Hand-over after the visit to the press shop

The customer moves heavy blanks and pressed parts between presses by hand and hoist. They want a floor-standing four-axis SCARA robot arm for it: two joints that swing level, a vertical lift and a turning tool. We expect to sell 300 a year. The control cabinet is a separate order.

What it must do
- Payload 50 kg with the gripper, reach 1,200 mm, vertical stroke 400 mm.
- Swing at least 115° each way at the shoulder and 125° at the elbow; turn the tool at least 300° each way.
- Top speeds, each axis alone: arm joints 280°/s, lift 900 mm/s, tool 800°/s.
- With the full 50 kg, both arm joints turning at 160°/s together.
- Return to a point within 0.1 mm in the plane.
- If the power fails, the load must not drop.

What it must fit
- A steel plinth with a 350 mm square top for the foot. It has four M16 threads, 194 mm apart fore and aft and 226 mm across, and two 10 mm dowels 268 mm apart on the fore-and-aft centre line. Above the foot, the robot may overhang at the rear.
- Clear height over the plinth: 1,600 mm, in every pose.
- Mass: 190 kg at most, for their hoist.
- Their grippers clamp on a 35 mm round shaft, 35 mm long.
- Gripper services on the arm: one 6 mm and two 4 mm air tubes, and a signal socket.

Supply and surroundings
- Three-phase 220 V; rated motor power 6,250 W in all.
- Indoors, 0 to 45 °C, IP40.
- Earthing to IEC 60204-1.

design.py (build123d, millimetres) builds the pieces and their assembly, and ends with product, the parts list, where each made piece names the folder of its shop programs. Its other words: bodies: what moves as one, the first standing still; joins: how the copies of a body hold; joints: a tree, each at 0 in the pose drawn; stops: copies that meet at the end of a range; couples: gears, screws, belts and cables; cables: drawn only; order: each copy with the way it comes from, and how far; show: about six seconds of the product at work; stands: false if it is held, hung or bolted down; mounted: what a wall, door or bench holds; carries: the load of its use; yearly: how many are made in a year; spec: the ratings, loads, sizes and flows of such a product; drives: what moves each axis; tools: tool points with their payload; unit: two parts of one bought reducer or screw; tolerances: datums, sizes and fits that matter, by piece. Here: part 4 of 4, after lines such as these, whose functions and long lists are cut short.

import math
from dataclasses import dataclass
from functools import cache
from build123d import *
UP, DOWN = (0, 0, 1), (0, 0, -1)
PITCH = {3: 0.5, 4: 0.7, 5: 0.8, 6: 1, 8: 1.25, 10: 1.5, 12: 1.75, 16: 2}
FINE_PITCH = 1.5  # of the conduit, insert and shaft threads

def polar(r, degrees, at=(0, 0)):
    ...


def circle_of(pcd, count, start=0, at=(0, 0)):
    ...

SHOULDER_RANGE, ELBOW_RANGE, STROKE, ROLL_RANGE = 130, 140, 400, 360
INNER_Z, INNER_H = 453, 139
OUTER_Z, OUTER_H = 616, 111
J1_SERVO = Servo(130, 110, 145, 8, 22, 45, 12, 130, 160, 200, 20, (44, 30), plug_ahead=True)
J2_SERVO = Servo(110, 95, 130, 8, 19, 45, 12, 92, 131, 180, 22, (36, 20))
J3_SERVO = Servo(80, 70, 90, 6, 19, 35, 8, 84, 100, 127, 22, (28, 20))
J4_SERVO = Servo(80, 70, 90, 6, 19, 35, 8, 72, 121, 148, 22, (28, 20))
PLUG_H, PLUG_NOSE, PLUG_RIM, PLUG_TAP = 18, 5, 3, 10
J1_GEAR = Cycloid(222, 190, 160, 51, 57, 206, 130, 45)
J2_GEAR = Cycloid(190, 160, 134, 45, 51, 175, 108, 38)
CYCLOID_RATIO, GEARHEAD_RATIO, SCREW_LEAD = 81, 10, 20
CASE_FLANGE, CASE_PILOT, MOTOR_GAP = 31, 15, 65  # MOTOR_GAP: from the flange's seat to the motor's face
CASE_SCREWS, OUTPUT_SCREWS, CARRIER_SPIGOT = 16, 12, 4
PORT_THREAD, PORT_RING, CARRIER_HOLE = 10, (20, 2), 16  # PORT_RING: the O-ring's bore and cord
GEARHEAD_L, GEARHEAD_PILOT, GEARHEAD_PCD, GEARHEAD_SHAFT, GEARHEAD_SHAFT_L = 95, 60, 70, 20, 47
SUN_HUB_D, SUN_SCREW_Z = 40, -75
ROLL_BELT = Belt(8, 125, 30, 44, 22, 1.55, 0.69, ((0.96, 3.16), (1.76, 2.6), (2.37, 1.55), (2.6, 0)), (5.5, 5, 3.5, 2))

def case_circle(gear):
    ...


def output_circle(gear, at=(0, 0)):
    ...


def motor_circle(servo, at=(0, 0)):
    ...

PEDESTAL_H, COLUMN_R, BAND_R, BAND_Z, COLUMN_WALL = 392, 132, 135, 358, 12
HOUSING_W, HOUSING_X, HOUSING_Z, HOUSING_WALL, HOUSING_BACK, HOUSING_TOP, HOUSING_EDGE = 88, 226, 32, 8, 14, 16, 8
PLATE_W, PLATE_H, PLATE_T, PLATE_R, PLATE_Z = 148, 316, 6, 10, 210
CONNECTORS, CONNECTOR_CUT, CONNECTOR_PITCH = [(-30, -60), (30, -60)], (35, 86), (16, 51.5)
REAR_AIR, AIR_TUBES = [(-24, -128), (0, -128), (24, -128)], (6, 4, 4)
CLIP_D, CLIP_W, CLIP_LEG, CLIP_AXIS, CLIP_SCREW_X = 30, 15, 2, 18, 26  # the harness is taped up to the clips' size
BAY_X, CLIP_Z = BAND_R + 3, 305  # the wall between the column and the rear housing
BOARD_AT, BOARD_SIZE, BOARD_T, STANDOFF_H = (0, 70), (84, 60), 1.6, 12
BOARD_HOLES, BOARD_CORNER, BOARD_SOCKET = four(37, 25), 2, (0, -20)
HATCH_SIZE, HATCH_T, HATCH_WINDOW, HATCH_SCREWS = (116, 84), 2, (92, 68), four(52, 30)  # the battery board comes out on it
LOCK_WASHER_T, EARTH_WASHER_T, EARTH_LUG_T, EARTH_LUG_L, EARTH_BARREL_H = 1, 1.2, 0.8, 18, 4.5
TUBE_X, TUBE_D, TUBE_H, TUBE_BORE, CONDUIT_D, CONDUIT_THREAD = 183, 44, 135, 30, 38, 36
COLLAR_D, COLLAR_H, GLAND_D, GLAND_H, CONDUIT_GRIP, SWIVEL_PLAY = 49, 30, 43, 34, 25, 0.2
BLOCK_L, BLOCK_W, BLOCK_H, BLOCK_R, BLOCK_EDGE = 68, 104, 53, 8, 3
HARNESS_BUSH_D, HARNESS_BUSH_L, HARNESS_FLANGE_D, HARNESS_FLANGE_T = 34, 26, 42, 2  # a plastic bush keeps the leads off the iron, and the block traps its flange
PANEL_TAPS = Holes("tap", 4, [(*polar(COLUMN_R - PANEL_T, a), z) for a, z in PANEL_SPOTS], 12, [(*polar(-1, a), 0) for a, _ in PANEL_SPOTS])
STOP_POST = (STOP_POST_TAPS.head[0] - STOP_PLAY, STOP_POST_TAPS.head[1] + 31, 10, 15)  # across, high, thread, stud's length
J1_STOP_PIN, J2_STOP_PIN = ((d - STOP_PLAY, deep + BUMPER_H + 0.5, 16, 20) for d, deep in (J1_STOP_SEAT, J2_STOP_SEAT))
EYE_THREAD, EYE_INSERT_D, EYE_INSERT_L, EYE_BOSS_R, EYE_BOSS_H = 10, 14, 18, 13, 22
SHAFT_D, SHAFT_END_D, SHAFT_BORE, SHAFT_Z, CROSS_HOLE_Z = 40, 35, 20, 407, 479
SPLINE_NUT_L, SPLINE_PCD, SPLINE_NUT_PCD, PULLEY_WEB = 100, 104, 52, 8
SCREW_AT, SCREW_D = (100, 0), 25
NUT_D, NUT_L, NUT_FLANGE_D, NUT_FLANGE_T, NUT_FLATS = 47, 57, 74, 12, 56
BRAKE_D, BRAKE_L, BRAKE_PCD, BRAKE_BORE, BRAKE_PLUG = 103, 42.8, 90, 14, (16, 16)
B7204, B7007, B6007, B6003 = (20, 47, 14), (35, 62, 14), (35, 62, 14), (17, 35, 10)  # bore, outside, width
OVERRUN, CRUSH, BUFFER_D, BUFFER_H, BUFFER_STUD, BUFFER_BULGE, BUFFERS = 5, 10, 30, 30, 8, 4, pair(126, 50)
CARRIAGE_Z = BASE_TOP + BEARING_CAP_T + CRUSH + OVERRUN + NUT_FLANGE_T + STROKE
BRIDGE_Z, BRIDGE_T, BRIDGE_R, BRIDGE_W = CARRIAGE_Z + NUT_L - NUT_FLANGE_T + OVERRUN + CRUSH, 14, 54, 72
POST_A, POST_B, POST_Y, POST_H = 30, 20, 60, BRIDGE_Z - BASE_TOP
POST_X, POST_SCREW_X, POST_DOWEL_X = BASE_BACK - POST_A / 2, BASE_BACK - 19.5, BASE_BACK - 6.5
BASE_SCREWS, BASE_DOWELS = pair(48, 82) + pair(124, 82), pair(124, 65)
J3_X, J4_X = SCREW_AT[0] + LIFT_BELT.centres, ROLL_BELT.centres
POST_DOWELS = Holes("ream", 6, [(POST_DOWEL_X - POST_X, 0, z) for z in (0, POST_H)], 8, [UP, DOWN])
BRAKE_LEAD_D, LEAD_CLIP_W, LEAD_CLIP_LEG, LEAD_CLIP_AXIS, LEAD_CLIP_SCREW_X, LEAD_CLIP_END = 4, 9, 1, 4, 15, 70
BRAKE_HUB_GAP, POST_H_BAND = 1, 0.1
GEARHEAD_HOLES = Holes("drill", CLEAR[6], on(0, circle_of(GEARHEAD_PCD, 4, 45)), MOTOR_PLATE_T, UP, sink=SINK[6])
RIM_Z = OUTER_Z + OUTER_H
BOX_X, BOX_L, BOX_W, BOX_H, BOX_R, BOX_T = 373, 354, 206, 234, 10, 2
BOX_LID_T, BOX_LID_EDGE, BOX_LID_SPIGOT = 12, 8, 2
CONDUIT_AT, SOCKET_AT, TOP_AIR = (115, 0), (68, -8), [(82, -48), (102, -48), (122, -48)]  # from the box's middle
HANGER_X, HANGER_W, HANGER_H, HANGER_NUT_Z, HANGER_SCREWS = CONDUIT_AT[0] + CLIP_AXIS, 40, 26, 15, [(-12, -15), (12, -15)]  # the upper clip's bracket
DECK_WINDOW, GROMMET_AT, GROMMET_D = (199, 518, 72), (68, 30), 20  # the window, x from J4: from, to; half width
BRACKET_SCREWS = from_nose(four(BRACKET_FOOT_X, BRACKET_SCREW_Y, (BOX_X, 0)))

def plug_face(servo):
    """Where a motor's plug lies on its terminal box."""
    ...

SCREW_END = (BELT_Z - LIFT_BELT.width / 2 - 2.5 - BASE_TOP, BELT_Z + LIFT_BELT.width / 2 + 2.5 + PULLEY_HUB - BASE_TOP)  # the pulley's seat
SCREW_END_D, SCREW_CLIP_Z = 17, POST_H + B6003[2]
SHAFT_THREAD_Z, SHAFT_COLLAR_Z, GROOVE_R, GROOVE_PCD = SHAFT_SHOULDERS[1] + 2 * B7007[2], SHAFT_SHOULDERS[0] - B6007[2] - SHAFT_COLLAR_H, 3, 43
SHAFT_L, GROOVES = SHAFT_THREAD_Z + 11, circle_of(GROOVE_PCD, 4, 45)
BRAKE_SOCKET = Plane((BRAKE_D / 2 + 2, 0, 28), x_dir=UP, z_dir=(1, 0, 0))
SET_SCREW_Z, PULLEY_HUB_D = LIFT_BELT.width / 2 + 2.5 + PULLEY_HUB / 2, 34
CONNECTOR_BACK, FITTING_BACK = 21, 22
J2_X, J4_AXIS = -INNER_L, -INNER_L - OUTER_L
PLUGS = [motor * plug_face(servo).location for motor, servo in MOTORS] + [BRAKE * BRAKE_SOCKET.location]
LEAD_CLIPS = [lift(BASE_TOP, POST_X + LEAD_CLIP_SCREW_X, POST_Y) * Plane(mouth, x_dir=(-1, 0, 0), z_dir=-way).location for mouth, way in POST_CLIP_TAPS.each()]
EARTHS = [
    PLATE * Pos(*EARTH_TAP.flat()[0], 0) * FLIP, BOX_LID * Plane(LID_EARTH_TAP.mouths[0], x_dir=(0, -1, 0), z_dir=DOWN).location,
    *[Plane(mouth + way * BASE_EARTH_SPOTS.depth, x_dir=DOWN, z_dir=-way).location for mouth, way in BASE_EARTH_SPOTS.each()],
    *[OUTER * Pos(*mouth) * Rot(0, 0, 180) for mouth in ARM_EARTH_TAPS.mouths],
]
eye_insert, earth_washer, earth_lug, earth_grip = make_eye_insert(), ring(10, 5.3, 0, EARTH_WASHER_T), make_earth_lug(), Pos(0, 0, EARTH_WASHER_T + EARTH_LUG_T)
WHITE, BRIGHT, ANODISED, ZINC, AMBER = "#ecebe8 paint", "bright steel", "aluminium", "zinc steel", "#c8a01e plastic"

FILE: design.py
AL, SHEET_AL, STEEL, SHEET = "aluminium 6061-T6", "aluminium 5052-H32", "steel C45", "steel DC01"
FRONT, BACK, NEAR, FAR = (-1, 0, 0), (1, 0, 0), (0, -1, 0), (0, 1, 0)
GEAR_EFFICIENCY, SCREW_EFFICIENCY, BELT_EFFICIENCY = 0.8, 0.88, 0.9


def made(name, material, finish, **more):
    return {name: {"folder": name.lower().replace(" ", "_"), "material": material, "finish": finish, **more}}


def bought(name, what, material, finish, grams, threads=(), **more):
    return {name: {"bought": what, "material": material, "finish": finish, "grams": grams, **({"threads": list(threads)} if threads else {}), **more}}


def standard(what, *names, **more):
    return {name: {"bought": what, **more} for name in names}


def thread(male, d, z0, z1, points=((0, 0),), pitch=None):
    return [{"male": male, "d": d, "pitch": pitch or PITCH[d], "from": [x, y, z0], "to": [x, y, z1]} for x, y in points]


def stud_thread(d, length):
    return thread(True, d, -length, -2 * PITCH[d])


def socket_thread(face):
    ends = [[round(v, 2) for v in face.offset(-deep).origin] for deep in (PLUG_NOSE + 0.2, PLUG_NOSE + PLUG_TAP)]
    return [{"male": False, "d": 4, "pitch": PITCH[4], "from": ends[0], "to": ends[1]}]


def servo_unit(axis, servo, what, grams):
    return {
        **bought(f"{axis} motor", what, "aluminium", "#2b2b2d paint", round(0.38 * grams), socket_thread(plug_face(servo))),
        **bought(f"{axis} stator", what, "copper and iron", "copper", round(0.35 * grams)),
        **bought(f"{axis} rotor bearings", what, "bearing steel", BRIGHT, round(0.04 * grams)),
        **bought(f"{axis} encoder", what, "FR4", "green plastic", round(0.004 * grams)),
        **bought(f"{axis} rotor", what, "steel", BRIGHT, round(0.225 * grams), thread(False, 6, servo.shaft_l - 16, servo.shaft_l)),
    }


def cycloid_unit(axis, gear, what, grams, case_threads=()):
    return {
        **bought(f"{axis} case", what, "steel", WHITE, round(0.33 * grams), case_threads),
        **bought(f"{axis} carrier", what, "steel", "grey steel", round(0.33 * grams), thread(False, 10, gear.face - 18, gear.face, output_circle(gear))),
        **bought(f"{axis} main bearing", what, "bearing steel", BRIGHT, round(0.035 * grams)),
        **bought(f"{axis} cycloid disc", what, "bearing steel", BRIGHT, round(0.085 * grams)),
        **bought(f"{axis} crankshaft", what, "steel", "blackened steel", round(0.027 * grams)),
        **bought(f"{axis} input gear", what, "steel", BRIGHT, 230),
    }


def bearing_unit(name, what, grams):
    return {**bought(f"{name} inner", what, "bearing steel", BRIGHT, round(0.35 * grams)), **bought(f"{name} outer", what, "bearing steel", BRIGHT, round(0.65 * grams))}


def radial_thread(x, y, bore_d, hub_d, z):
    return {"male": False, "d": 5, "pitch": PITCH[5], "from": [x * bore_d / 2, y * bore_d / 2, z], "to": [x * hub_d / 2, y * hub_d / 2, z]}


def pulley_threads(bore_d):
    return [radial_thread(x, y, bore_d, PULLEY_HUB_D, SET_SCREW_Z) for x, y in ((1, 0), (0, 1))]


def some(name, count=1, first=1):
    return [f"{name}-{k}" for k in range(first, first + count)]


def one(*names):
    return [f"{name}-1" for name in names]


def put(copies, way=None, travel=0):
    return {"put": copies, **({"from": list(way), "travel": travel} if way else {})}


def group(name, *steps):
    return {"group": name, "steps": list(steps)}


def earth_stack(k):
    return [f"Earth washer-{k}", f"Earth lug-{k}", f"Earth screw-{k}" if k <= 2 else f"Casting earth screw-{k - 2}"]


def put_earths(numbers, way, travel):
    return [put(list(copies), way, travel) for copies in zip(*map(earth_stack, numbers))]


def servo_parts(axis):
    return one(f"{axis} motor", f"{axis} stator", f"{axis} rotor bearings", f"{axis} encoder")


def reducer_fixed(axis):
    return [f"{axis} case-1", *some(f"{axis} main bearing", 2)]


def reducer_output(axis):
    return [f"{axis} carrier-1", *some(f"{axis} cycloid disc", 2), *some(f"{axis} crankshaft", 3)]


def spin(name, on_body, x, **more):
    return {"name": name, "type": "hinge", "on": on_body, "moves": name, "at": [x, 0, OUTER_Z], "axis": list(UP), **more}


J2_SERVO_NAME = "AC servo motor 1.5 kW 220 V, frame 110, 4.77 N m, 23-bit absolute encoder"
J4_SERVO_NAME = "AC servo motor 750 W 220 V, frame 80, 2.39 N m, 24 V brake, 23-bit absolute encoder"
GEARHEAD_NAME, SCREW_NAME = "planetary gearbox size 80, 10 to 1, 38 N m, output bearings for 3 kN", "ball screw and nut 25 x 20, thread 492 long, ends machined"
SPLINE_NAME, BRAKE_NAME = "rotary ball spline 40, two nuts of 35 kN static, profiled end seal, hollow shaft, ends machined", "spring-applied brake 8 N m, 24 V, bore 14, 103 x 42.8, with socket"
COLLAR_NAME, GLAND_NAME = "swivel conduit fitting M36x1.5 for 38 mm conduit", "slim swivel conduit fitting M36x1.5 for 38 mm conduit"
COVER_SCREW_NAME = "button head screw M4x10 with captive serrated washer"
FITTING_THREAD = thread(True, 12, -12, 0, pitch=1)

PIECES = {
    **made("Pedestal", "cast iron", WHITE),
    **made("Top ring", SHEET, WHITE),
    **made("Service panel", SHEET, WHITE),
    **made("Connector plate", "mild steel S235", WHITE),
    **made("Battery board", "FR4", "green plastic"),
    **made("Battery hatch", SHEET, WHITE),
    **made("Conduit block", AL, WHITE),
    **made("Conduit tube", AL, "black paint", threads=thread(True, CONDUIT_THREAD, -18, -4, pitch=FINE_PITCH)),
    **made("Motor adapter", AL, ANODISED),
    **made("Stop post", "alloy steel 42CrMo4", "nickel", threads=stud_thread(*STOP_POST[2:])),
    **made("Shoulder stop pin", "alloy steel 42CrMo4", "blackened steel", threads=stud_thread(*J1_STOP_PIN[2:])),
    **made("Stop pin", "alloy steel 42CrMo4", "blackened steel", threads=stud_thread(*J2_STOP_PIN[2:])),
    **made("Inner arm", "aluminium A356", WHITE),  # heat-treated to T6 outside the shop
    **made("Shoulder cap", SHEET_AL, WHITE),
    **made("Elbow cap", SHEET_AL, WHITE),
    **made("Outer arm", "aluminium A356", WHITE),  # heat-treated to T6 outside the shop
    **made("Arm deck", SHEET_AL, WHITE),
    **made("Elbow deck", SHEET_AL, WHITE),
    **made("Nose flange", STEEL, "chrome"),
    **made("Shaft collar", STEEL, "blackened steel"),
    **made("Tie plate", AL, "#3a3a3c aluminium"),
    **made("Guide rod", "hardened shaft steel", "chrome"),
    **made("Carriage", AL, ANODISED),
    **made("Lift base", AL, ANODISED),
    **made("Lift post", AL, ANODISED),
    **made("Lift bridge", STEEL, "blackened steel"),
    **made("Screw cap", "mild steel S235", ZINC),
    **made("Carriage cap", "mild steel S235", ZINC),
    **made("Lift motor plate", "mild steel S235", ZINC),
    **made("Roll motor plate", "mild steel S235", ZINC),
    **made("Tension bar", "mild steel S235", ZINC),
    **made("Hood shell", SHEET_AL, WHITE),
    **made("Hood back", SHEET, WHITE),
    **made("Hood lid", AL, WHITE),
    **made("Hood lug", SHEET, ZINC),
    **made("Box wall", SHEET_AL, WHITE),
    **made("Box lid", AL, WHITE),
    **made("Box bracket", SHEET, ZINC),
    **made("Box back", SHEET, WHITE),
    **made("Conduit plate", AL, WHITE),
    **made("Harness bracket", SHEET, ZINC),
    **servo_unit("J1", J1_SERVO, "AC servo motor 3 kW 220 V, frame 130, 9.55 N m, 23-bit absolute encoder", 9500),
    **servo_unit("J2", J2_SERVO, J2_SERVO_NAME, 5600),
    **bought("J2 motor socket", J2_SERVO_NAME, "aluminium", "nickel", 25),
    **servo_unit("J3", J3_SERVO, "AC servo motor 1 kW 220 V, frame 80, 3.18 N m, 23-bit absolute encoder", 2800),
    **servo_unit("J4", J4_SERVO, J4_SERVO_NAME, 2200),
    **bought("J4 brake", J4_SERVO_NAME, "steel", "blackened steel", 500),
    **cycloid_unit("J1", J1_GEAR, "cycloidal reducer size 80E, 81 to 1, 784 N m, with input gear", 13100),
    **cycloid_unit("J2", J2_GEAR, "cycloidal reducer size 40E, 81 to 1, 412 N m, case tapped M8, with input gear", 9300, thread(False, 8, 0, CASE_FLANGE, case_circle(J2_GEAR))),
    **bought("Gearhead case", GEARHEAD_NAME, "steel", "grey steel", 1500, thread(False, 6, -11, 0, GEARHEAD_HOLES.flat()) + thread(False, 6, -GEARHEAD_L, 15 - GEARHEAD_L, motor_circle(J4_SERVO))),
    **bought("Gearhead output", GEARHEAD_NAME, "steel", BRIGHT, 650, thread(False, 8, GEARHEAD_SHAFT_L - 22, GEARHEAD_SHAFT_L - 0.5)),
    **bought("Gearhead sun", GEARHEAD_NAME, "steel", BRIGHT, 250, [radial_thread(0, 1, J4_SERVO.shaft, SUN_HUB_D, SUN_SCREW_Z)]),
    **bought("Ball screw", SCREW_NAME, "bearing steel", BRIGHT, 1980, thread(True, SCREW_D, 0, POST_H, pitch=SCREW_LEAD) + thread(True, B7204[0], SCREW_END[1], -2 * B7204[2], pitch=1)),
    **bought("Ball nut", SCREW_NAME, "bearing steel", "grey steel", 640, thread(False, SCREW_D, -NUT_FLANGE_T, NUT_L - NUT_FLANGE_T, pitch=SCREW_LEAD)),
    **bought("Spline shaft", SPLINE_NAME, "bearing steel", "chrome", 5480, thread(True, SHAFT_END_D, SHAFT_THREAD_Z, SHAFT_L, pitch=FINE_PITCH)),
    **bought("Spline nut", SPLINE_NAME, "bearing steel", BRIGHT, 1410, thread(False, 5, SPLINE_NUT_L - 15, SPLINE_NUT_L, circle_of(SPLINE_NUT_PCD, 6))),
    **bought("Spline ring", SPLINE_NAME, "bearing steel", "grey steel", 1400),
    **bought("Guide nut", SPLINE_NAME, "bearing steel", "chrome", 1380),
    **bought("Guide ring", SPLINE_NAME, "bearing steel", BRIGHT, 1040),
    **bought("Shaft wiper", SPLINE_NAME, "rubber NBR", "black rubber", 3.5),
    **bought("Brake coil", BRAKE_NAME, "mild steel S235", ZINC, 1008, socket_thread(BRAKE_SOCKET)),
    **bought("Brake armature", BRAKE_NAME, "mild steel S235", "grey steel", 348),
    **bought("Brake disc", BRAKE_NAME, "steel hub, aluminium disc with linings", "blackened steel", 144),
    **bearing_unit("Screw bearing", "sealed angular contact ball bearing 7204-2RS, 20 x 47 x 14, greased for life", 110),
    **bearing_unit("Shaft bearing", "sealed angular contact ball bearing 7007-2RS, 35 x 62 x 14, greased for life", 155),
    **bearing_unit("Tie bearing", "sealed ball bearing 6007, 35 x 62 x 14", 155),
    **bearing_unit("Top bearing", "sealed ball bearing 6003, 17 x 35 x 10", 39),
    **bought("Rod bush", "linear ball bush 16 x 28 x 70, long, square flange, 1230 N", "bearing steel", "ground steel", 190),
    **bought("Harness bush", "flanged plain bush 30 x 34 x 26, flange 42, plastic", "filled PA6", "grey plastic", 8.96),
    **bought("Roll belt", "timing belt round-tooth 8 mm, 30 wide, endless, 1000 long, 125 teeth, high-power grade with aramid cords, 2300 N", "rubber", "black rubber", 165, flexible=True),
    **bought("Lift belt", "timing belt round-tooth 5 mm, 15 wide, endless, 440 long, 88 teeth", "rubber", "black rubber", 22, flexible=True),
    **bought("Spline pulley", "timing pulley HTD 8M, 44 teeth, 30 mm belt, bored to order", "aluminium 6061", ANODISED, 690),
    **bought("Gearhead pulley", "timing pulley HTD 8M, 22 teeth, 30 mm belt, bore 20, keyway", "steel C45", "blackened steel", 510),
    **bought("Screw pulley", "timing pulley HTD 5M, 28 teeth, 15 mm belt, bore 17, keyway", "aluminium 6061", ANODISED, 78, pulley_threads(SCREW_END_D)),
    **bought("Motor pulley", "timing pulley HTD 5M, 28 teeth, 15 mm belt, bore 19, keyway", "aluminium 6061", ANODISED, 73, pulley_threads(J3_SERVO.shaft)),
    **bought("Screw locknut", "self-locking bearing nut M20x1, 32 x 6", "steel", "blackened steel", 19, thread(False, B7204[0], 0, 6, pitch=1)),
    **bought("Shaft locknut", "self-locking bearing nut M35x1.5, 52 x 8", "steel", "blackened steel", 60, thread(False, SHAFT_END_D, 0, 8, pitch=FINE_PITCH)),
    **bought("Screw circlip", "shaft circlip DIN 471 17 x 1, groove 16.2 x 1.1", "spring steel", "blackened steel", 0.8),
    **bought("Motor key", "parallel key DIN6885 A 6 x 6 x 20, steel C45", STEEL, BRIGHT, 5.3),
    **bought("Gearhead key", "parallel key DIN6885 A 6 x 6 x 20, steel C45", STEEL, BRIGHT, 5.3),
    **bought("Screw key", "parallel key DIN6885 A 5 x 5 x 16, steel C45", STEEL, BRIGHT, 2.9),
    **bought("End washer", "large or penny washer ISO7093 M8, 24 x 2, zinc steel", "mild steel S235", ZINC, 6.2),
    **bought("Slot screw", "socket cap screw M6x25 with captive washer", "steel", "blackened steel", 9, thread(True, 6, -25, -1.6)),
    **bought("Block screw", "socket cap screw M5x45 with captive serrated washer", "steel", ZINC, 8.3, thread(True, 5, -45, -LOCK_WASHER_T)),
    **bought("Panel screw", COVER_SCREW_NAME, "steel", ZINC, 1.6, thread(True, 4, -10, -LOCK_WASHER_T)),
    **bought("Hatch screw", COVER_SCREW_NAME, "steel", ZINC, 1.6, thread(True, 4, -10, -LOCK_WASHER_T)),
    **bought("Back screw", COVER_SCREW_NAME, "steel", ZINC, 1.6, thread(True, 4, -10, -LOCK_WASHER_T)),
    **bought("Hood screw", COVER_SCREW_NAME, "steel", ZINC, 1.6, thread(True, 4, -10, -LOCK_WASHER_T)),
    **bought("Eyebolt insert", "key-locking thread insert M10 in M14x1.5, 18 long, steel", "steel", ZINC, 10.6, thread(True, EYE_INSERT_D, -EYE_INSERT_L, 0, pitch=FINE_PITCH) + thread(False, EYE_THREAD, -EYE_INSERT_L, 0)),
    **bought("Lip seal", "rotary shaft seal 40 x 62 x 7, type A, nbr", "rubber NBR", "black rubber", 27),
    **bought("Rod wiper", "wiper ring 16 x 24 x 5, nbr", "rubber NBR", "black rubber", 1.4),
    **bought("Grease plug", "screw plug M10x1 with captive seal, hexagon socket 5", "mild steel S235", ZINC, 7.3, thread(True, 10, -8, 0, pitch=1)),
    **bought("Grease nipple", "grease nipple M10x1, DIN 71412 C, 90 degrees", "mild steel S235", ZINC, 14.2, thread(True, PORT_THREAD, -5.5, 0, pitch=1)),
    **bought("Buffer", "urethane stop buffer 30 x 30, 95 Shore A, with M8 stud", "TPU", AMBER, 40, thread(True, BUFFER_STUD, -10, 0)),
    **bought("Stop bumper", "urethane sleeve 26 x 19.4 x 38, 95 Shore A", "TPU", AMBER, 11),
    **bought("Grommet", "rubber grommet for a 20 mm hole, 20 x 15, 3 mm panel, thin web punched for leads of 8 and 6 mm", "rubber", "black rubber", 2.27, flexible=True),
    **bought("Motor seal", "sponge rubber frame, 110 x 110 inside, 5 wide, 14 high, cut to order", "rubber", "black rubber", 17, flexible=True),
    **bought("Shaft plug", "plastic plug for a 20 mm bore, flange 26", "PA6", "black plastic", 5.5),
    **bought("Power connector", "rectangular connector 16B, bulkhead housing, modular insert, 4 contacts 70 A, 8 contacts 40 A and earth, 500 V", "aluminium", "#3c3c3e paint", 290),
    **bought("Signal connector", "rectangular connector 16B, bulkhead housing, 72 contacts, 250 V 10 A", "aluminium", "#3c3c3e paint", 270),
    **bought("J1 plug", "servo motor plug, keyed, 4 power contacts 60 A 500 V and 6 encoder contacts", "PA6", "black plastic", 45),
    **bought("J2 plug", "servo motor plug, keyed, 4 power contacts 30 A 500 V and 6 encoder contacts", "PA6", "black plastic", 24),
    **bought("Motor plug", "servo motor plug, keyed, 4 power contacts 20 A 500 V, 2 brake and 6 encoder contacts", "PA6", "black plastic", 18),
    **bought("Brake plug", "coil plug, keyed, 2 contacts 6 A 24 V", "PA6", "black plastic", 8),
    **bought("User socket", "circular connector M24, 19 pins, panel, with cap, 60 V 3 A", "PA6", "black plastic", 45, thread(True, 24, -12, 0, pitch=FINE_PITCH)),
    **bought("Air inlet", "push-in bulkhead union M12x1, 6 mm tube, 10 bar", "brass", "nickel", 18, FITTING_THREAD),
    **bought("Air outlet", "push-in bulkhead union M12x1, 6 mm tube, 10 bar", "brass", "nickel", 18, FITTING_THREAD),
    **bought("Small air inlet", "push-in bulkhead union M12x1, 4 mm tube, 10 bar", "brass", "nickel", 20, FITTING_THREAD),
    **bought("Small air outlet", "push-in bulkhead union M12x1, 4 mm tube, 10 bar", "brass", "nickel", 20, FITTING_THREAD),
    **bought("Harness clip", "P-clip 30 mm, band 15 wide, long legs, rubber-lined steel, M6", "zinc steel", "black rubber", 22),
    **bought("Lead clip", "P-clip 4 mm, band 9 wide, long legs, rubber-lined steel, M4", "zinc steel", "black rubber", 2),
    **bought("Screw shim", "shim ring 37 x 47 x 1, steel, DIN 988", "steel", BRIGHT, 5.2),
    **bought("Shaft shim", "shim ring 50 x 62 x 1, steel, DIN 988", "steel", BRIGHT, 8.3),
    **bought("Gear screw seal", "flat sealing ring DIN 7603 6 x 10 x 1, copper, for M6", "copper", "copper", 0.4),
    **bought("Earth washer", "serrated lock washer M5, DIN 6798 A, 5.3 x 10", "spring steel", ZINC, 0.4),
    **bought("Conduit collar", COLLAR_NAME, "PA6", "black plastic", 20, thread(True, CONDUIT_THREAD, -12, 0, pitch=FINE_PITCH)),
    **bought("Collar swivel", COLLAR_NAME, "PA6", "black plastic", 11),
    **bought("Conduit gland", GLAND_NAME, "PA6", "black plastic", 10, thread(True, CONDUIT_THREAD, -16, 0, pitch=FINE_PITCH)),
    **bought("Gland swivel", GLAND_NAME, "PA6", "black plastic", 13),
    **bought("Earth lug", "ring terminal M5, 4 mm2, bare", "copper", "tin", 2),
    **standard("ORING 184x3", "J1 O-ring"),
    **standard("ORING 154x3", "J2 O-ring"),
    **standard("ORING 20x2", "Port O-ring"),
    **standard("ISO4762 M4x12", "Bush screw"),
    **standard("ISO4762 M4x30", "Plug screw"),
    **standard("ISO4762 M5x8", "Earth screw", "Harness bracket screw"),
    **standard("ISO4762 M5x12", "Lug screw", "Box foot screw", "Casting earth screw"),
    **standard("ISO4762 M5x16", "Bracket screw"),
    **standard("ISO4762 M5x20", "Pulley screw"),
    **standard("ISO4762 M6x16", "Gear screw", "J3 motor screw", "Guide screw"),
    **standard("ISO4762 M6x20", "Nut screw", "J4 motor screw"),
    **standard("ISO4762 M6x25", "Tension bar screw"),
    **standard("ISO4762 M6x35", "Nose screw"),
    **standard("ISO4762 M6x45", "J1 tie screw"),
    **standard("ISO4762 M8x20", "Lower rod screw", "End screw"),
    **standard("ISO4762 M8x25", "J1 motor screw", "J2 motor screw"),
    **standard("ISO4762 M8x30", "Bridge screw", "Upper rod screw"),
    **standard("ISO4762 M8x40", "J2 case screw", "Base screw", "Post screw"),
    **standard("ISO4762 M8x70", "J1 case screw"),
    **standard("ISO4762 M10x35", "J1 output screw", "J2 output screw"),
    **standard("ISO7380 M3x8", "Board screw"),
    **standard("ISO7380 M4x10", "Ring screw", "Connector screw", "Box back screw", "Lead clip screw", finish=ZINC),
    **standard("ISO7380 M5x12", "Plate screw", finish=ZINC),
    **standard("ISO7380 M5x55", "Brake screw"),
    **standard("ISO7380 M6x10", "Clip screw"),
    **standard("ISO10642 M4x12", "Shoulder cap screw", "Elbow cap screw", "Deck screw", finish=ZINC),
    **standard("ISO10642 M5x16", "Screw cap screw", "Carriage cap screw", "Wing screw", finish=ZINC),
    **standard("ISO10642 M5x20", "Lid screw", finish=ZINC),
    **standard("ISO10642 M6x20", "Gearhead screw"),
    **standard("ISO4026 M5x5", "Screw pulley set screw", "Motor pulley set screw", "Sun set screw"),
    **standard("ISO4026 M8x8", "Floor plug"),
    **standard("ISO4026 M10x16", "Eyebolt plug", finish=ZINC),
    **standard("ISO4017 M5x40", "Jack bolt"),
    **standard("ISO2338 8x20", "Carrier dowel", "Base dowel", "Adapter dowel"),
    **standard("ISO2338 6x16", "Post dowel"),
    **standard("CLINCH M4", "Lug nut", "Hood nut"),
    **standard("CLINCH M5", "Bracket nut", "Deck nut"),
    **standard("CLINCH M6", "Harness nut"),
    **standard("STANDOFF M3x12", "Standoff"),
}

BODIES = {
    "base": ["Pedestal-1"],
    "J1 rotor": one("J1 rotor", "J1 input gear", "Motor key", "Gear screw", "Gear screw seal"),
    "inner arm": [
        *one("Inner arm", "Shoulder cap", "Elbow cap", "Shoulder stop pin", "Stop bumper"), *reducer_output("J1"), *reducer_output("J2"), *some("Carrier dowel", 2), *some("Grease plug", 2), *some("Port O-ring", 2),
        *some("J1 output screw", OUTPUT_SCREWS), *some("J2 output screw", OUTPUT_SCREWS), *some("Shoulder cap screw", 6), *some("Elbow cap screw", 6), *some("Eyebolt insert", 2),
    ],
    "outer arm": [
        *one("Outer arm", "J2 O-ring", "J2 motor socket", "Motor seal", "Spline ring", "Nose flange", "Guide ring", "Roll belt", "Lift belt", "Stop pin"),
        *some("Guide screw", 8), *some("Eyebolt insert", 2, 3), *some("Eyebolt plug", 2), *[copy for k in (2, 6, 7) for copy in earth_stack(k)],
        "Stop bumper-2", "Lip seal-2", "Grease plug-3", *reducer_fixed("J2"), *servo_parts("J2"), *servo_parts("J3"), *servo_parts("J4"),
        *some("J2 case screw", CASE_SCREWS), *some("J2 motor screw", 4), *some("Nose screw", 8), *some("Rod wiper", 2), *some("Floor plug", 6),
        *one("Lift base", "Screw shim", "Screw cap", "Lift bridge", "Top bearing outer", "Brake coil", "Brake armature"),
        *some("Base dowel", 2), *some("Base screw", 4), *some("Screw bearing outer", 2), *some("Screw cap screw", 4), *some("Rod bush", 2), *some("Bush screw", 8),
        *some("Buffer", 4), *some("Lift post", 2), *some("Post dowel", 4), *some("Post screw", 2), *some("Bridge screw", 2), *some("Brake screw", 3),
        *some("Lead clip", 3), *some("Lead clip screw", 3),
        *one("Lift motor plate", "Roll motor plate", "Tension bar", "Gearhead case", "J4 brake", "J2 plug", "Brake plug"), *some("Motor plug", 2), *some("Plug screw", 4, 2),
        *some("J3 motor screw", 4), *some("J4 motor screw", 4), *some("Gearhead screw", 4), *some("Slot screw", 8), *some("Jack bolt", 4), *some("Tension bar screw", 2),
        *one("Arm deck", "Elbow deck", "Grommet", "Box lid", "Box back", "Conduit plate", "Conduit gland", "User socket", "Hood back", "Hood lid", "Hood shell"),
        *some("Deck nut", 2), *some("Box foot screw", 2), *some("Box back screw", 2), *some("Wing screw", 2),
        *some("Deck screw", 8), *some("Box bracket", 2), *some("Bracket nut", 6), *some("Bracket screw", 4), *some("Box wall", 2), *some("Lid screw", 4),
        *one("Air outlet", "Harness bracket", "Harness nut"), *some("Small air outlet", 2), *some("Harness bracket screw", 2), "Harness clip-2", "Clip screw-2",
        *some("Hood lug", 2), *some("Lug nut", 2), *some("Lug screw", 2), *some("Hood nut", 10), *some("Back screw", 6), *some("Hood screw", 14),
    ],
    "J2 rotor": [*one("J2 rotor", "J2 input gear"), "Motor key-2", "Gear screw-2", "Gear screw seal-2"],
    "carriage": [
        *one("Carriage", "Shaft shim", "Ball nut", "Carriage cap", "Tie plate", "Tie bearing outer"), *some("Shaft bearing outer", 2), *some("Guide rod", 2),
        *some("Nut screw", 4), *some("Carriage cap screw", 4), *some("Upper rod screw", 2), *some("Lower rod screw", 2),
    ],
    "shaft": [*one("Spline shaft", "Shaft locknut", "Tie bearing inner", "Shaft collar", "Shaft plug"), *some("Shaft bearing inner", 2)],
    "ball screw": [*one("Ball screw", "Screw locknut", "Screw pulley", "Top bearing inner", "Screw circlip", "Brake disc"), *some("Screw bearing inner", 2), *some("Screw key", 2), *some("Screw pulley set screw", 2)],
    "J3 rotor": [*one("J3 rotor", "Motor pulley"), "Motor key-3", *some("Motor pulley set screw", 2)],
    "spline nut": [*one("Spline nut", "Spline pulley"), *some("Pulley screw", 6)],
    "guide nut": one("Guide nut", "Shaft wiper"),
    "gearhead output": one("Gearhead output", "Gearhead key", "Gearhead pulley", "End washer", "End screw"),
    "J4 rotor": [*one("J4 rotor", "Gearhead sun", "Sun set screw"), "Motor key-4"],
    "collar swivel": one("Collar swivel"),
    "gland swivel": one("Gland swivel"),
}

JOINS = [
    ["Lip seal-1", "Motor adapter-1", "press"],
    ["Lip seal-2", "Outer arm-1", "press"],
    ["Shaft wiper-1", "Guide nut-1", "press"],
    ["Motor seal-1", "J2 motor-1", "press"],
    ["Stop bumper-1", "Shoulder stop pin-1", "press"],
    ["Stop bumper-2", "Stop pin-1", "press"],
    *[[copy, "Pedestal-1", "press"] for copy in one("Adapter dowel", "Harness bush")],
    *[[copy, "Outer arm-1", "press"] for copy in some("Rod wiper", 2) + some("Base dowel", 2)],
    *[[f"Carrier dowel-{k}", f"J{k} carrier-1", "press"] for k in (1, 2)],
    *[[copy, f"Lift post-{k % 2 + 1}", "press"] for k, copy in enumerate(some("Post dowel", 4))],
    *[[copy, "Ball screw-1", "press"] for copy in some("Screw bearing inner", 2) + one("Top bearing inner")],
    *[[copy, "Spline shaft-1", "press"] for copy in one("Tie bearing inner", "Shaft collar", "Shaft plug")],
    *[[copy, "Battery hatch-1", "press"] for copy in some("Standoff", 4)],
    *[[copy, "Arm deck-1", "press"] for copy in some("Deck nut", 2)],
    *[[copy, "Hood back-1", "press"] for copy in some("Hood nut", 10)],
    *[[f"Lug nut-{k}", f"Hood lug-{k}", "press"] for k in (1, 2)],
    *[[copy, f"Box bracket-{k % 2 + 1}", "press"] for k, copy in enumerate(some("Bracket nut", 6))],
    ["Harness nut-1", "Harness bracket-1", "press"],
    ["Screw circlip-1", "Ball screw-1", "snap"],
    ["Grommet-1", "Elbow deck-1", "snap"],
    ["Box wall-1", "Box wall-2", "weld"],  # TIG seams, dressed flush
    *[[copy, "Box lid-1", "weld"] for copy in some("Box wall", 2)],
]

# Screws, jack bolts, stops and plugs go in with medium threadlocker. Those that bond go in dry: the earth screws, the screws with serrated washers,
# and those of the decks, brackets, hood lugs, box back and conduit plate, whose seats are masked when the piece is coated.
# The faces where outer arm, lift base and posts meet are masked too, and so are the threads for the hood's screws: the hood's back and lid are earthed through them.
ORDER = [
    put(one("Pedestal")),
    put(one("Adapter dowel"), UP, 80),
    group("J1 motor", put(servo_parts("J1") + one("J1 rotor")), put(one("Motor key"), BACK, 20), put(one("J1 input gear"), UP, 50), put(one("Gear screw seal"), UP, 10), put(one("Gear screw"), UP, 25)),
    group("J1 reducer", put(reducer_fixed("J1") + reducer_output("J1")), put(one("J1 O-ring"), DOWN, 30), put(one("Carrier dowel"), UP, 20)),
    group(
        "J1 drive", put(one("Motor adapter")), put(one("Lip seal"), DOWN, 25), put(one("Grease nipple"), DOWN, 20),
        put(["@J1 motor"], DOWN, 70), put(some("J1 motor screw", 4), DOWN, 220), put(["@J1 reducer"], UP, 50), put(some("J1 tie screw", 2), UP, 60),
    ),
    put(["@J1 drive"], UP, 330),  # hung on two eyebolts in its carrier
    put(some("J1 case screw", CASE_SCREWS), UP, 100),
    put(one("Top ring"), UP, 40),
    put(some("Ring screw", 6), UP, 30),
    put(some("Stop post", 2), UP, 60),
    *[group(f"stop {k}", put(one(pin)), put([f"Stop bumper-{k}"], DOWN, 45)) for k, pin in enumerate(("Shoulder stop pin", "Stop pin"), 1)],
    group("inner arm", put(one("Inner arm")), put(some("Eyebolt insert", 2), UP, 25), put(["@stop 1"], DOWN, 145), put(one("Port O-ring"), DOWN, 20)),
    put(["@inner arm"], UP, 60),
    put(some("J1 output screw", OUTPUT_SCREWS), UP, 220),
    put(one("Grease plug"), UP, 190),
    put(one("Shoulder cap"), UP, 20),
    put(some("Shoulder cap screw", 6), UP, 20),
    group("J2 reducer", put(reducer_fixed("J2") + reducer_output("J2")), put(one("J2 O-ring"), UP, 30), put(["Carrier dowel-2"], DOWN, 20)),
    put(["Port O-ring-2"], UP, 10),
    put(["@J2 reducer"], UP, 30),
    put(some("J2 output screw", OUTPUT_SCREWS), DOWN, 170),
    put(["Grease plug-2"], DOWN, 140),
    put(one("Elbow cap"), DOWN, 20),
    put(some("Elbow cap screw", 6), DOWN, 20),
    put(one("Outer arm"), UP, 80),
    put(some("J2 case screw", CASE_SCREWS), UP, 120),
    put(["Lip seal-2"], UP, 50),
    put(["Grease plug-3"], UP, 50),
    put(some("Eyebolt insert", 2, 3), UP, 25),
    group("J2 motor", put(servo_parts("J2") + one("J2 rotor", "J2 motor socket")), put(one("Motor seal"), DOWN, 70), put(["Motor key-2"], BACK, 20), put(one("J2 input gear"), DOWN, 50), put(["Gear screw seal-2"], DOWN, 10), put(["Gear screw-2"], DOWN, 25)),
    put(["@J2 motor"], UP, 100),
    *[{"put": [copy], "path": [[0, 0, 38], [x, y, 0]]} for copy, (x, y) in zip(some("J2 motor screw", 4), motor_circle(J2_SERVO))],
    put(["@stop 2"], DOWN, 60),
    put(some("Floor plug", 6), DOWN, 20),
    put(some("Rod wiper", 2), DOWN, 20),
    put(some("Base dowel", 2), UP, 70),
    put(one("Spline ring", "Spline nut"), UP, 140),  # the nut waits on a dummy shaft, which the spline shaft pushes out
    put(one("Nose flange"), DOWN, 60),
    put(some("Nose screw", 8), UP, 140),
    put(one("Guide ring", "Guide nut", "Shaft wiper", "Spline shaft"), DOWN, 650),
    put(some("Guide screw", 8), DOWN, 30),
    put(one("Spline pulley"), UP, 560),
    put(some("Pulley screw", 6), UP, 80),
    {"put": one("Roll belt"), "in_place": "wound"},  # endless: it is dropped over the shaft and lies slack until its drive is in
    *[group(f"post {k}", put([f"Lift post-{k}"]), put([f"Post dowel-{k}"], DOWN, 20), put([f"Post dowel-{k + 2}"], UP, 20)) for k in (1, 2)],
    group("bridge", put(one("Lift bridge")), put(some("Buffer", 2, 3), DOWN, 20)),
    group(
        "lift", put(one("Lift base")), put(one("Screw shim"), UP, 40), *[put([f"Screw bearing inner-{k}", f"Screw bearing outer-{k}"], UP, 40) for k in (1, 2)],
        put(one("Screw cap"), UP, 15), put(some("Screw cap screw", 4), UP, 25), put(some("Rod bush", 2), UP, 75), put(some("Bush screw", 8), UP, 25), put(some("Buffer", 2), UP, 20), put(some("Jack bolt", 2), BACK, 20),
        put(one("Ball screw", "Ball nut"), UP, 100), put(one("Screw locknut"), DOWN, 50), put(one("Screw key"), BACK, 20), put(one("Screw pulley"), DOWN, 40),
        put(one("Screw pulley set screw"), BACK, 15), put(["Screw pulley set screw-2"], FAR, 15),
        {"put": one("Lift belt"), "in_place": "wound"},  # endless: it hangs slack on the pulley until its drive is in
        put(one("Carriage"), UP, 120), put(some("Nut screw", 4), DOWN, 30),
        put(["@post 1"], UP, 20), put(["@post 2"], UP, 20), put(some("Post screw", 2), DOWN, 60),
        put(one("Top bearing inner", "Top bearing outer"), UP, 50), put(one("Screw circlip"), UP, 40), put(["@bridge"], UP, 80), put(some("Bridge screw", 2), UP, 40),
        put(["Screw key-2"], BACK, 20), put(one("Brake coil", "Brake armature", "Brake disc"), UP, 40), put(some("Brake screw", 3), UP, 70),
    ),
    put(["@lift"], UP, 580),  # the carriage passes over the shaft's end with room to spare, and lifts off the same way for a new belt
    *[{"put": [copy], "path": [[0, 0, 75], [0, math.copysign(50, y), 0]]} for copy, (_, y) in zip(some("Base screw", 4), BASE_SCREWS)],
    put(one("Shaft shim"), UP, 110),
    *[put([f"Shaft bearing inner-{k}", f"Shaft bearing outer-{k}"], UP, 110) for k in (1, 2)],
    put(one("Carriage cap"), UP, 80),
    put(some("Carriage cap screw", 4), UP, 25),
    put(one("Shaft locknut"), UP, 25),
    put(one("Shaft plug"), UP, 20),
    put(some("Guide rod", 2), DOWN, 730),
    put(some("Upper rod screw", 2), UP, 50),
    put(one("Tie plate"), DOWN, 80),
    put(some("Lower rod screw", 2), DOWN, 40),
    put(one("Tie bearing inner", "Tie bearing outer"), DOWN, 70),
    put(one("Shaft collar"), DOWN, 55),
    group(
        "J3 drive", put(one("Lift motor plate")), put(servo_parts("J3") + one("J3 rotor"), UP, 50), put(some("J3 motor screw", 4), UP, 140),
        put(["Motor key-3"], BACK, 12), put(one("Motor pulley"), DOWN, 40), put(one("Motor pulley set screw"), BACK, 15), put(["Motor pulley set screw-2"], FAR, 15),
    ),
    put(["@J3 drive"], UP, 100),
    group("J4 motor", put(servo_parts("J4") + one("J4 rotor", "J4 brake")), put(["Motor key-4"], BACK, 20)),
    group(
        "J4 drive", put(one("Roll motor plate")), put(one("Gearhead case", "Gearhead output", "Gearhead sun"), UP, 60), put(some("Gearhead screw", 4), DOWN, 60),
        put(one("Gearhead key"), BACK, 15), put(one("Gearhead pulley"), DOWN, 45), put(one("End washer"), DOWN, 10), put(one("End screw"), DOWN, 30),
        put(["@J4 motor"], UP, 50), put(some("J4 motor screw", 4), UP, 170), put(one("Sun set screw"), NEAR, 40),
    ),
    put(["@J4 drive"], UP, 110),
    put(one("Tension bar"), UP, 60),
    put(some("Tension bar screw", 2), UP, 70),
    put(some("Jack bolt", 2, 3), BACK, 45),
    put(some("Slot screw", 8), UP, 70),
    *put_earths((6, 7), UP, 40),
    group("arm deck", put(one("Arm deck")), put(some("Deck nut", 2), DOWN, 10)),
    put(["@arm deck"], UP, 230),
    put(some("Deck screw", 4), UP, 15),
    put(some("Eyebolt plug", 2), UP, 20),
    *[group(f"bracket {k}", put([f"Box bracket-{k}"]), put(some("Bracket nut", 6)[k - 1 :: 2], DOWN, 10)) for k in (1, 2)],
    put(["@bracket 1"], UP, 20),
    put(["@bracket 2"], UP, 20),
    *[{"put": [copy], "path": [[0, 0, 25], [0, math.copysign(30, y), 0]]} for copy, (_, y) in zip(some("Bracket screw", 4), BRACKET_SCREWS)],
    put(one("Box back"), UP, 20),
    put(some("Box foot screw", 2), UP, 25),
    group("harness bracket", put(one("Harness bracket")), put(one("Harness nut"), BACK, 10)),
    group(
        "conduit plate", put(one("Conduit plate")), put(one("Conduit gland", "Gland swivel"), UP, 30), put(one("Air outlet") + some("Small air outlet", 2), UP, 35), put(one("User socket"), UP, 35),
        put(["@harness bracket"], DOWN, 30), put(some("Harness bracket screw", 2), DOWN, 30), put(["Harness clip-2"], DOWN, 30), put(["Clip screw-2"], FRONT, 15),
    ),
    put(["@conduit plate"], UP, 50),
    put(some("Wing screw", 2), UP, 25),
    put(some("Box back screw", 2), BACK, 20),
    put(one("Harness bush"), UP, 30),
    put(one("Conduit block"), UP, 20),
    put(some("Block screw", 4), UP, 80),
    put(one("Conduit tube"), UP, 30),
    put(one("Conduit collar", "Collar swivel"), UP, 25),
    put(one("Harness clip"), BACK, 110),  # the harness is drawn through the conduit before its plugs go on, and both clips are closed round it
    put(one("Clip screw"), BACK, 110),
    *put_earths((3, 4, 5), BACK, 110),
    put(one("J1 plug"), BACK, 150),
    put(one("J2 plug", "Motor plug"), FAR, 30),  # the hand reaches in through the bracket's windows
    put(["Motor plug-2"], FAR, 110),
    put(one("Brake plug"), BACK, 20),
    put(one("Plug screw"), BACK, 150),
    put(some("Plug screw", 3, 2), FAR, 120),
    put(["Plug screw-5"], BACK, 35),
    *[put([copy], NEAR, 20) for clip_and_screw in zip(some("Lead clip", 3), some("Lead clip screw", 3)) for copy in clip_and_screw],
    group("elbow deck", put(one("Elbow deck")), put(one("Grommet"), FRONT, 35)),
    {"put": ["@elbow deck"], "path": [[0, 0, 6], [120, 0, 0]]},
    put(some("Deck screw", 4, 5), UP, 15),
    *[group(f"lug {k}", put([f"Hood lug-{k}"]), put([f"Lug nut-{k}"], way, 8)) for k, way in ((1, FAR), (2, NEAR))],
    put(["@lug 1"], UP, 20),
    put(["@lug 2"], UP, 20),
    put(some("Lug screw", 2), UP, 40),
    group("hood back", put(one("Hood back")), put(some("Hood nut", 5), FAR, 10), put(some("Hood nut", 5, 6), NEAR, 10)),
    put(["@hood back"], UP, 560),
    put(one("Hood lid"), UP, 30),
    put(some("Back screw", 6), BACK, 20),
    put(one("Hood shell"), FRONT, 300),
    put(some("Hood screw", 7), NEAR, 20),
    put(some("Hood screw", 7, 8), FAR, 20),
    group("box cover", put(one("Box wall")), put(["Box wall-2"], FAR, 20), put(one("Box lid"), UP, 20), *put_earths((2,), DOWN, 240)),
    put(["@box cover"], UP, 280),
    put(some("Lid screw", 4), UP, 30),
    group(
        "connector plate", put(one("Connector plate")), put(one("Air inlet") + some("Small air inlet", 2), BACK, 35),
        put(one("Power connector", "Signal connector"), BACK, 35), put(some("Connector screw", 8), BACK, 45),
        *put_earths((1,), FRONT, 15),
    ),
    put(["@connector plate"], BACK, 50),
    put(some("Plate screw", 8), BACK, 25),
    group("battery hatch", put(one("Battery hatch")), put(some("Standoff", 4), BACK, 20), put(one("Battery board"), FRONT, 20), put(some("Board screw", 4), FRONT, 20)),
    put(["@battery hatch"], BACK, 50),
    put(some("Hatch screw", 4), BACK, 20),
    put(one("Service panel"), FRONT, 40),
    *[put([copy], tuple(-way), 20) for copy, (_, way) in zip(some("Panel screw", 6), PANEL_TAPS.each())],
]

# The conduit's middle line, from the floor of one swivel to that of the other: body, x, z, heading in degrees from +x toward +z.
GLAND_X, LID_TOP, COLLAR_Z = J4_AXIS + BOX_X + CONDUIT_AT[0], RIM_Z + BOX_H, PEDESTAL_H + BLOCK_H + TUBE_H

ARCH = [
    ("base", TUBE_X, COLLAR_Z + COLLAR_H - CONDUIT_GRIP + 1, 90), ("base", TUBE_X, COLLAR_Z + 60, 90), ("base", 149, 908, 106), ("inner arm", 0, 1148, 140),
    ("inner arm", -178, 1234, 165), ("inner arm", -355, 1254, 180), ("inner arm", -548, 1222, 201),
    ("outer arm", -688, 1109, 244), ("outer arm", GLAND_X, LID_TOP + GLAND_H + 2, 270), ("outer arm", GLAND_X, LID_TOP + GLAND_H - CONDUIT_GRIP + 1, 270),
]
CONNECTOR_X, CONNECTOR_Z = HOUSING_X - CONNECTOR_BACK, PLATE_Z + CONNECTORS[0][1]
# Every lead on the connector plate hangs in a loop, so that the plate comes 120 out and a hand reaches the J1 plug, the lower clip and the earth screws
LOOP_R, J1_LOOP_R, EARTH_LOOP_R = 31, 36, 21


def point(body, x, y, z, way):
    return [body, [round(v, 1) for v in (x, y, z)], [round(v, 3) for v in way]]


def along_arch(across=0, y=0):
    """Points through the conduit, `across` outside its middle line and y to the side."""
    return [point(body, x + across * math.sin(math.radians(a)), y, z - across * math.cos(math.radians(a)), (math.cos(math.radians(a)), 0, math.sin(math.radians(a)))) for body, x, z, a in ARCH]


def harness(slot):
    """The way from the lower clip through the conduit, at `slot` (radius, angle), to the upper clip."""
    across, y = polar(*slot)
    clip = [point("base", BAY_X + CLIP_AXIS + across, y, CLIP_Z + side * 0.6 * CLIP_W, UP) for side in (-1, 1)]
    bush = point("base", TUBE_X + across, y, PEDESTAL_H - HARNESS_BUSH_L - 1, UP)
    return [*clip, bush, *along_arch(across, y), point("outer arm", GLAND_X - across, y, LID_TOP - BOX_LID_T - HANGER_H, DOWN)]


def bend(x, y, z, r, first, last):
    """Points on an upright arc round (x, z), one at each 45 degrees from `first` to `last`."""
    sense = 1 if last > first else -1
    arc = [(polar(r, a, (x, z)), polar(sense, a + 90)) for a in range(first, last + sense, 45 * sense)]
    return [(u, y, v, (du, 0, dv)) for (u, v), (du, dv) in arc]


def service_loop(y, z, r):
    """The way from behind the connector plate, down through a U, and up again. The air tubes start too low for a U, and only run forward."""
    if z < CONNECTOR_Z - CONNECTOR_CUT[1] / 2:
        return [(CONNECTOR_X, y, z, FRONT), *bend(CONNECTOR_X - 2 * r, y, z + r, r, -90, -180)]
    return bend(CONNECTOR_X, y, z - r, r, 90, 135) + bend(CONNECTOR_X - 2 * r, y, z - r, r, 0, -180)


def lead(d, finish, start, slot, *rest):
    """A lead from (y, z) behind the connector plate, along the harness, and on through points (x, y, z, way) of the outer arm."""
    rise = [point("base", *p) for p in service_loop(*start, LOOP_R - polar(*slot)[0] / 3)]
    return {"d": d, "finish": finish, "through": rise + harness(slot) + [point("outer arm", *p) for p in rest]}


def earth_lug(k, inward=True):
    """The end of a lead in the barrel of lug k."""
    way = Plane(EARTHS[k - 1]).x_dir
    return (*(EARTHS[k - 1] * Pos(EARTH_LUG_L, 0, EARTH_WASHER_T + EARTH_BARREL_H / 2)).position, tuple(-way if inward else way))


def into_plug(k, size, way, aside=(0, 0, 0)):
    """The end of a lead that runs along `way` into the flank of plug k."""
    reach = size[0 if way[2] else 1] / 2
    return (*((PLUGS[k] * Pos(0, 0, PLUG_H / 2)).position - Vector(way) * reach + Vector(aside)), way)


def round_elbow(z, y):
    """The way under the deck, round the motor boss and up through the grommet into the elbow motor's plug."""
    return [
        (-700, 30 + y, RIM_Z + 25, DOWN), (-650, 50, z, (1, 0.5, 0)), (J2_X, 87, z, BACK), (*polar(87, 52, (J2_X, 0)), z, (0.79, -0.62, 0)),
        (J2_X + GROMMET_AT[0], GROMMET_AT[1] + y, RIM_Z - 2, (-0.1, -0.2, 1)), into_plug(1, J2_SERVO.plug, UP, (0, y, 0)),
    ]


def to_lift_motor(x, y):
    """The way past the roll motor and down into the lift motor's plug."""
    return [(-775, y, 880, (-1, 0.2, -0.4)), (-865, y, 835, (-1, -0.1, -0.7)), into_plug(2, J3_SERVO.plug, DOWN, (x, 0, 0))]


def to_shoulder_motor(side):
    """The way from a connector through its loop and up into the shoulder motor's plug."""
    return [*service_loop(side * 32, CONNECTOR_Z - 28, J1_LOOP_R), into_plug(0, J1_SERVO.plug, UP, (0, side * 7, 0))]


def up_the_post():
    """The way of the brake's lead through its clips and into the bridge's notch."""
    clips = [(*(p * Pos(0, end * LEAD_CLIP_W, LEAD_CLIP_AXIS)).position, UP) for p in LEAD_CLIPS for end in (0.6, -0.6)]
    return [*clips, (BRAKE_LEAD_END[0], 0, BRIDGE_Z, UP)]


def short_lead(d, finish, *points, body="base"):
    return {"d": d, "finish": finish, "through": [point(body, *p) for p in points]}


def under_lid(at):
    return J4_AXIS + BOX_X + at[0], at[1], LID_TOP - FITTING_BACK, UP


ORANGE, GREEN, GREY, BLUE, GREEN_YELLOW = "orange plastic", "green plastic", "grey plastic", "blue plastic", "#9ab52a plastic"
BRAKE_LEAD_END = into_plug(4, BRAKE_PLUG, UP)

# Supply, from the controller's cabinet, which also holds the breakers, the drives with each motor's overload trip, and the two-channel stop circuit:
#   Stop button and guard, category 1: the drives brake at peak torque (the loaded shoulder from full speed in 0.45 s), then safe torque off follows and the brakes close.
#     Without torque or mains, a normally closed contactor in each drive shorts its motor through dynamic-brake resistors, so that shoulder and elbow never coast.
#   The drives' safe monitoring limits the speed toward each end of a range to what the resistors alone can stop: on the loaded shoulder, 30 degrees a second and the angle left to the hard stop in 0.47 s.
#     After a mains loss or a trip the arm so arrives with 21 J at most; a runaway is cut by safe torque off in 20 ms, with 4.5 J. The monitoring also keeps the tie plate out of a zone behind the base, where the plugs are.
#   Motor power, 220 V three-phase from four servo drives, through the power connector; each orange cable has its earth core.
#     J1 16 A rated, 48 A peak, 4 mm2, on 70 A contacts;  J2 8 A, 24 A, 1.5 mm2;  J3 5.5 A, 16 A, 1 mm2;  J4 4.4 A, 13 A, 0.75 mm2, all on contacts of 40 A or more.
#   Brakes, 24 V from the cabinet's brake relays, through the signal connector: lift brake 1.04 A in the grey lead, J4 brake 0.4 A in J4's motor cable.
#   Encoders, 5 V 0.2 A each and a serial pair from their drives, through the signal connector: the green cables.
#   Encoder backup, 3.6 V 0.4 mA from the battery board, joined to the encoder cables at the signal connector; its 1 F capacitor bridges 25 minutes without a cell.
#   User signals, 24 V 2 A from the cabinet's I/O, from the signal connector to the user socket. Air, 6 bar: one 6 mm and two 4 mm tubes.
#   Earth, 4 mm2, to IEC 60204-1 8.2: from the power connector's earth contact to the pedestal, and from there a strap to the connector plate and a lead through the conduit to the outer arm,
#     which has a strap to the box cover. No plug or cover lies in this path. Serrated washers and bare countersinks bond the service panel, hatch, conduit block and tube, decks, hood and conduit plate.
#     The inner arm has no earth lead yet, so it still misses 8.2.
CABLES = [
    {"d": CONDUIT_D, "finish": "black plastic", "through": along_arch()},
    short_lead(10, ORANGE, *to_shoulder_motor(-1)),
    short_lead(6, GREEN, *to_shoulder_motor(1)),
    lead(8, ORANGE, (-39, CONNECTOR_Z), (10.5, 270), *round_elbow(688, 3)),
    lead(6, GREEN, (39, CONNECTOR_Z), (11, 90), *round_elbow(698, -4)),
    lead(7, ORANGE, (-30, CONNECTOR_Z + 10), (11, 315), *to_lift_motor(4, 50)),
    lead(6, GREEN, (30, CONNECTOR_Z + 10), (11, 45), *to_lift_motor(-4, 57)),
    lead(8, ORANGE, (-21, CONNECTOR_Z + 20), (10.5, 0), into_plug(3, J4_SERVO.plug, FRONT, (0, 0, 6))),
    lead(6, GREEN, (21, CONNECTOR_Z + 20), (11, 135), into_plug(3, J4_SERVO.plug, FRONT, (0, 0, -6))),
    lead(6, GREY, (21, CONNECTOR_Z - 10), (11, 180), (-730, -15, 885, FRONT), under_lid(SOCKET_AT)),
    lead(
        BRAKE_LEAD_D, GREY, (39, CONNECTOR_Z - 14), (2.9, 135), (-770, 54, 770, (-1, 0, -0.6)), (-930, 52, 712, FRONT), (-985, 50, 704, FRONT), (-1018, 15, 704, (-0.7, -0.7, 0)),
        (BRAKE_LEAD_END[0], 0, 730, UP), *up_the_post(), BRAKE_LEAD_END,
    ),
    lead(6, BLUE, (REAR_AIR[0][0], PLATE_Z + REAR_AIR[0][1]), (11, 225), (-725, -28, 890, (-0.7, -0.7, 0)), under_lid(TOP_AIR[0])),
    lead(4, BLUE, (REAR_AIR[1][0], PLATE_Z + REAR_AIR[1][1]), (2.9, 315), (-719, -25, 900, (-0.2, -1, 0)), under_lid(TOP_AIR[1])),
    lead(4, BLUE, (REAR_AIR[2][0], PLATE_Z + REAR_AIR[2][1]), (2.9, 225), (-707, -25, 900, NEAR), under_lid(TOP_AIR[2])),
    short_lead(  # long enough to draw the hatch out
        3, "red plastic", (CONNECTOR_X + HATCH_T, 0, PLATE_Z + BOARD_AT[1] + BOARD_SOCKET[1], FRONT), (184, 30, 262, FAR), (184, 68, 235, DOWN), (184, 58, 190, (0, -0.7, -0.7)), (CONNECTOR_X, 39, CONNECTOR_Z + 32, BACK),
    ),
    short_lead(4, GREEN_YELLOW, *service_loop(-39, CONNECTOR_Z + 32, EARTH_LOOP_R), earth_lug(3)),
    short_lead(4, GREEN_YELLOW, earth_lug(5, False), *bend(160, 50, 250, 17, 180, 360), (200, 52, 327, (0.6, -0.6, 0.5)), earth_lug(1)),  # long enough to draw the plate out
    {"d": 4, "finish": GREEN_YELLOW, "through": [
        point("base", *earth_lug(4, False)), point("base", 143, -34, 282, DOWN), point("base", 150, -15, 261, (0.35, 0.94, 0)), point("base", 158, 3, 282, UP), *harness((2.9, 45)),
        *[point("outer arm", *p) for p in ((-705, 12, RIM_Z + 25, DOWN), (-672, 15, 709, BACK), earth_lug(7))],
    ]},
    short_lead(  # its loop lets the cover lift clear
        4, GREEN_YELLOW, earth_lug(6, False), (-672, -15, 709, FRONT), (-700, -40, 760, (0, -0.3, 1)), (-700, -58, 845, UP), (-721, -58, 866, FRONT), (-742, -58, 845, DOWN),
        (-742, -58, 765, DOWN), (-764, -58, 743, FRONT), (-786, -58, 765, UP), (-794, -60, 922, UP), earth_lug(2), body="outer arm",
    ),
]

product = {
    "name": "SCARA robot, 50 kg, 1200 mm",
    "yearly": 300,
    "pieces": PIECES,
    "bodies": BODIES,
    "joins": JOINS,
    "joints": [
        {"name": "shoulder", "type": "hinge", "on": "base", "moves": "inner arm", "at": [0, 0, INNER_Z], "axis": list(UP), "range": [-SHOULDER_RANGE, SHOULDER_RANGE]},
        {"name": "elbow", "type": "hinge", "on": "inner arm", "moves": "outer arm", "at": [J2_X, 0, OUTER_Z], "axis": list(UP), "range": [-ELBOW_RANGE, ELBOW_RANGE]},
        {"name": "lift", "type": "slide", "on": "outer arm", "moves": "carriage", "at": [J4_AXIS, 0, CARRIAGE_Z], "axis": list(UP), "range": [-STROKE - OVERRUN, OVERRUN]},  # buffer to buffer; programs use -STROKE to 0
        {"name": "roll", "type": "hinge", "on": "carriage", "moves": "shaft", "at": [J4_AXIS, 0, CARRIAGE_Z], "axis": list(UP), "range": [-ROLL_RANGE, ROLL_RANGE]},
        spin("J1 rotor", "base", 0),
        spin("J2 rotor", "outer arm", J2_X),
        spin("ball screw", "outer arm", J4_AXIS + SCREW_AT[0]),
        spin("J3 rotor", "outer arm", J4_AXIS + J3_X),
        spin("spline nut", "outer arm", J4_AXIS),
        spin("guide nut", "outer arm", J4_AXIS),
        spin("gearhead output", "outer arm", J4_AXIS + J4_X),
        spin("J4 rotor", "outer arm", J4_AXIS + J4_X),
        spin("collar swivel", "base", TUBE_X, slack=True),
        spin("gland swivel", "outer arm", GLAND_X, slack=True),
    ],
    "stops": [{"joint": "lift", "at": -STROKE - OVERRUN, "between": ["Carriage-1", "Buffer-1"]}, {"joint": "lift", "at": OVERRUN, "between": ["Carriage-1", "Buffer-3"]}],
    "couples": [
        {"follows": "J1 rotor", "drive": "shoulder", "ratio": CYCLOID_RATIO, "between": ["J1 input gear-1", "J1 crankshaft-1"], "unit": True},
        {"follows": "J2 rotor", "drive": "elbow", "ratio": -CYCLOID_RATIO, "between": ["J2 input gear-1", "J2 crankshaft-1"], "unit": True},
        {"follows": "ball screw", "drive": "lift", "ratio": -360 / SCREW_LEAD, "between": ["Ball screw-1", "Ball nut-1"], "unit": True},
        {"follows": "J3 rotor", "drive": "ball screw", "between": ["Motor pulley-1", "Screw pulley-1"], "belt": "Lift belt-1"},
        {"follows": "spline nut", "drive": "roll", "ratio": 1, "between": ["Spline nut-1", "Spline shaft-1"], "unit": True},
        {"follows": "guide nut", "drive": "roll", "ratio": 1, "between": ["Guide nut-1", "Spline shaft-1"], "unit": True},
        {"follows": "gearhead output", "drive": "spline nut", "between": ["Gearhead pulley-1", "Spline pulley-1"], "belt": "Roll belt-1"},
        {"follows": "J4 rotor", "drive": "gearhead output", "ratio": GEARHEAD_RATIO, "between": ["Gearhead sun-1", "Gearhead output-1"], "unit": True},
    ],
    # Each speed is the most of that axis alone. The controller slows a move to suit payload and pose: with 50 kg and both arm joints at 180 degrees a second,
    # swinging asks 331 N m of the elbow, and tilts the shoulder's bearings with 2060 N m of their 2156.
    "drives": [
        {"joint": "shoulder", "by": ["J1 stator-1", "J1 rotor-1"], "rated": round(9.55 * CYCLOID_RATIO * GEAR_EFFICIENCY), "peak": 1850, "speed": 315, "brake": False},
        {"joint": "elbow", "by": ["J2 stator-1", "J2 rotor-1"], "rated": round(4.77 * CYCLOID_RATIO * GEAR_EFFICIENCY), "peak": 925, "speed": 315, "brake": False},
        {"joint": "lift", "by": ["J3 stator-1", "J3 rotor-1"], "rated": round(3180 * math.tau / SCREW_LEAD * SCREW_EFFICIENCY), "peak": 2600, "speed": 1000, "brake": True},
        {"joint": "roll", "by": ["J4 stator-1", "J4 rotor-1"], "rated": round(2.39 * GEARHEAD_RATIO * ROLL_BELT.driven / ROLL_BELT.driver * BELT_EFFICIENCY), "peak": 110, "speed": 900, "brake": True},
    ],
    "tools": [{"on": "Spline shaft-1", "at": [J4_AXIS, 0, SHAFT_Z], "payload_kg": 50}],
    "cables": CABLES,
    "order": ORDER,
    "show": [
        {"move": {"shoulder": 35, "elbow": 55, "roll": -90}, "seconds": 1.2},
        {"move": {"lift": -300}, "seconds": 0.6},
        {"move": {"lift": 0}, "seconds": 0.6},
        {"move": {"shoulder": -45, "elbow": -75, "roll": 210}, "seconds": 1.6},
        {"move": {"lift": -380}, "seconds": 0.6},
        {"move": {"lift": 0}, "seconds": 0.6},
        {"move": {"shoulder": 0, "elbow": 0, "roll": 0}, "seconds": 1.2},
    ],
    "tolerances": {"Lift post": {
        "general": "ISO 2768-mK", "datums": [[0, POST_B / 4, 0], [POST_DOWEL_X - POST_X, 0, POST_DOWELS.depth / 2], [POST_A / 2, 0, POST_H / 2]],
        "features": [{"at": [0, POST_B / 4, POST_H], "place": POST_H_BAND}],
    }},
    "carries": [{"on": ["Spline shaft-1"], "newtons": 490}],
    "stands": False,
    "mounted": ["Pedestal-1"],
    "spec": {"grams": 170000, "volts": 220, "watts": 6250, "ip": 40},
}
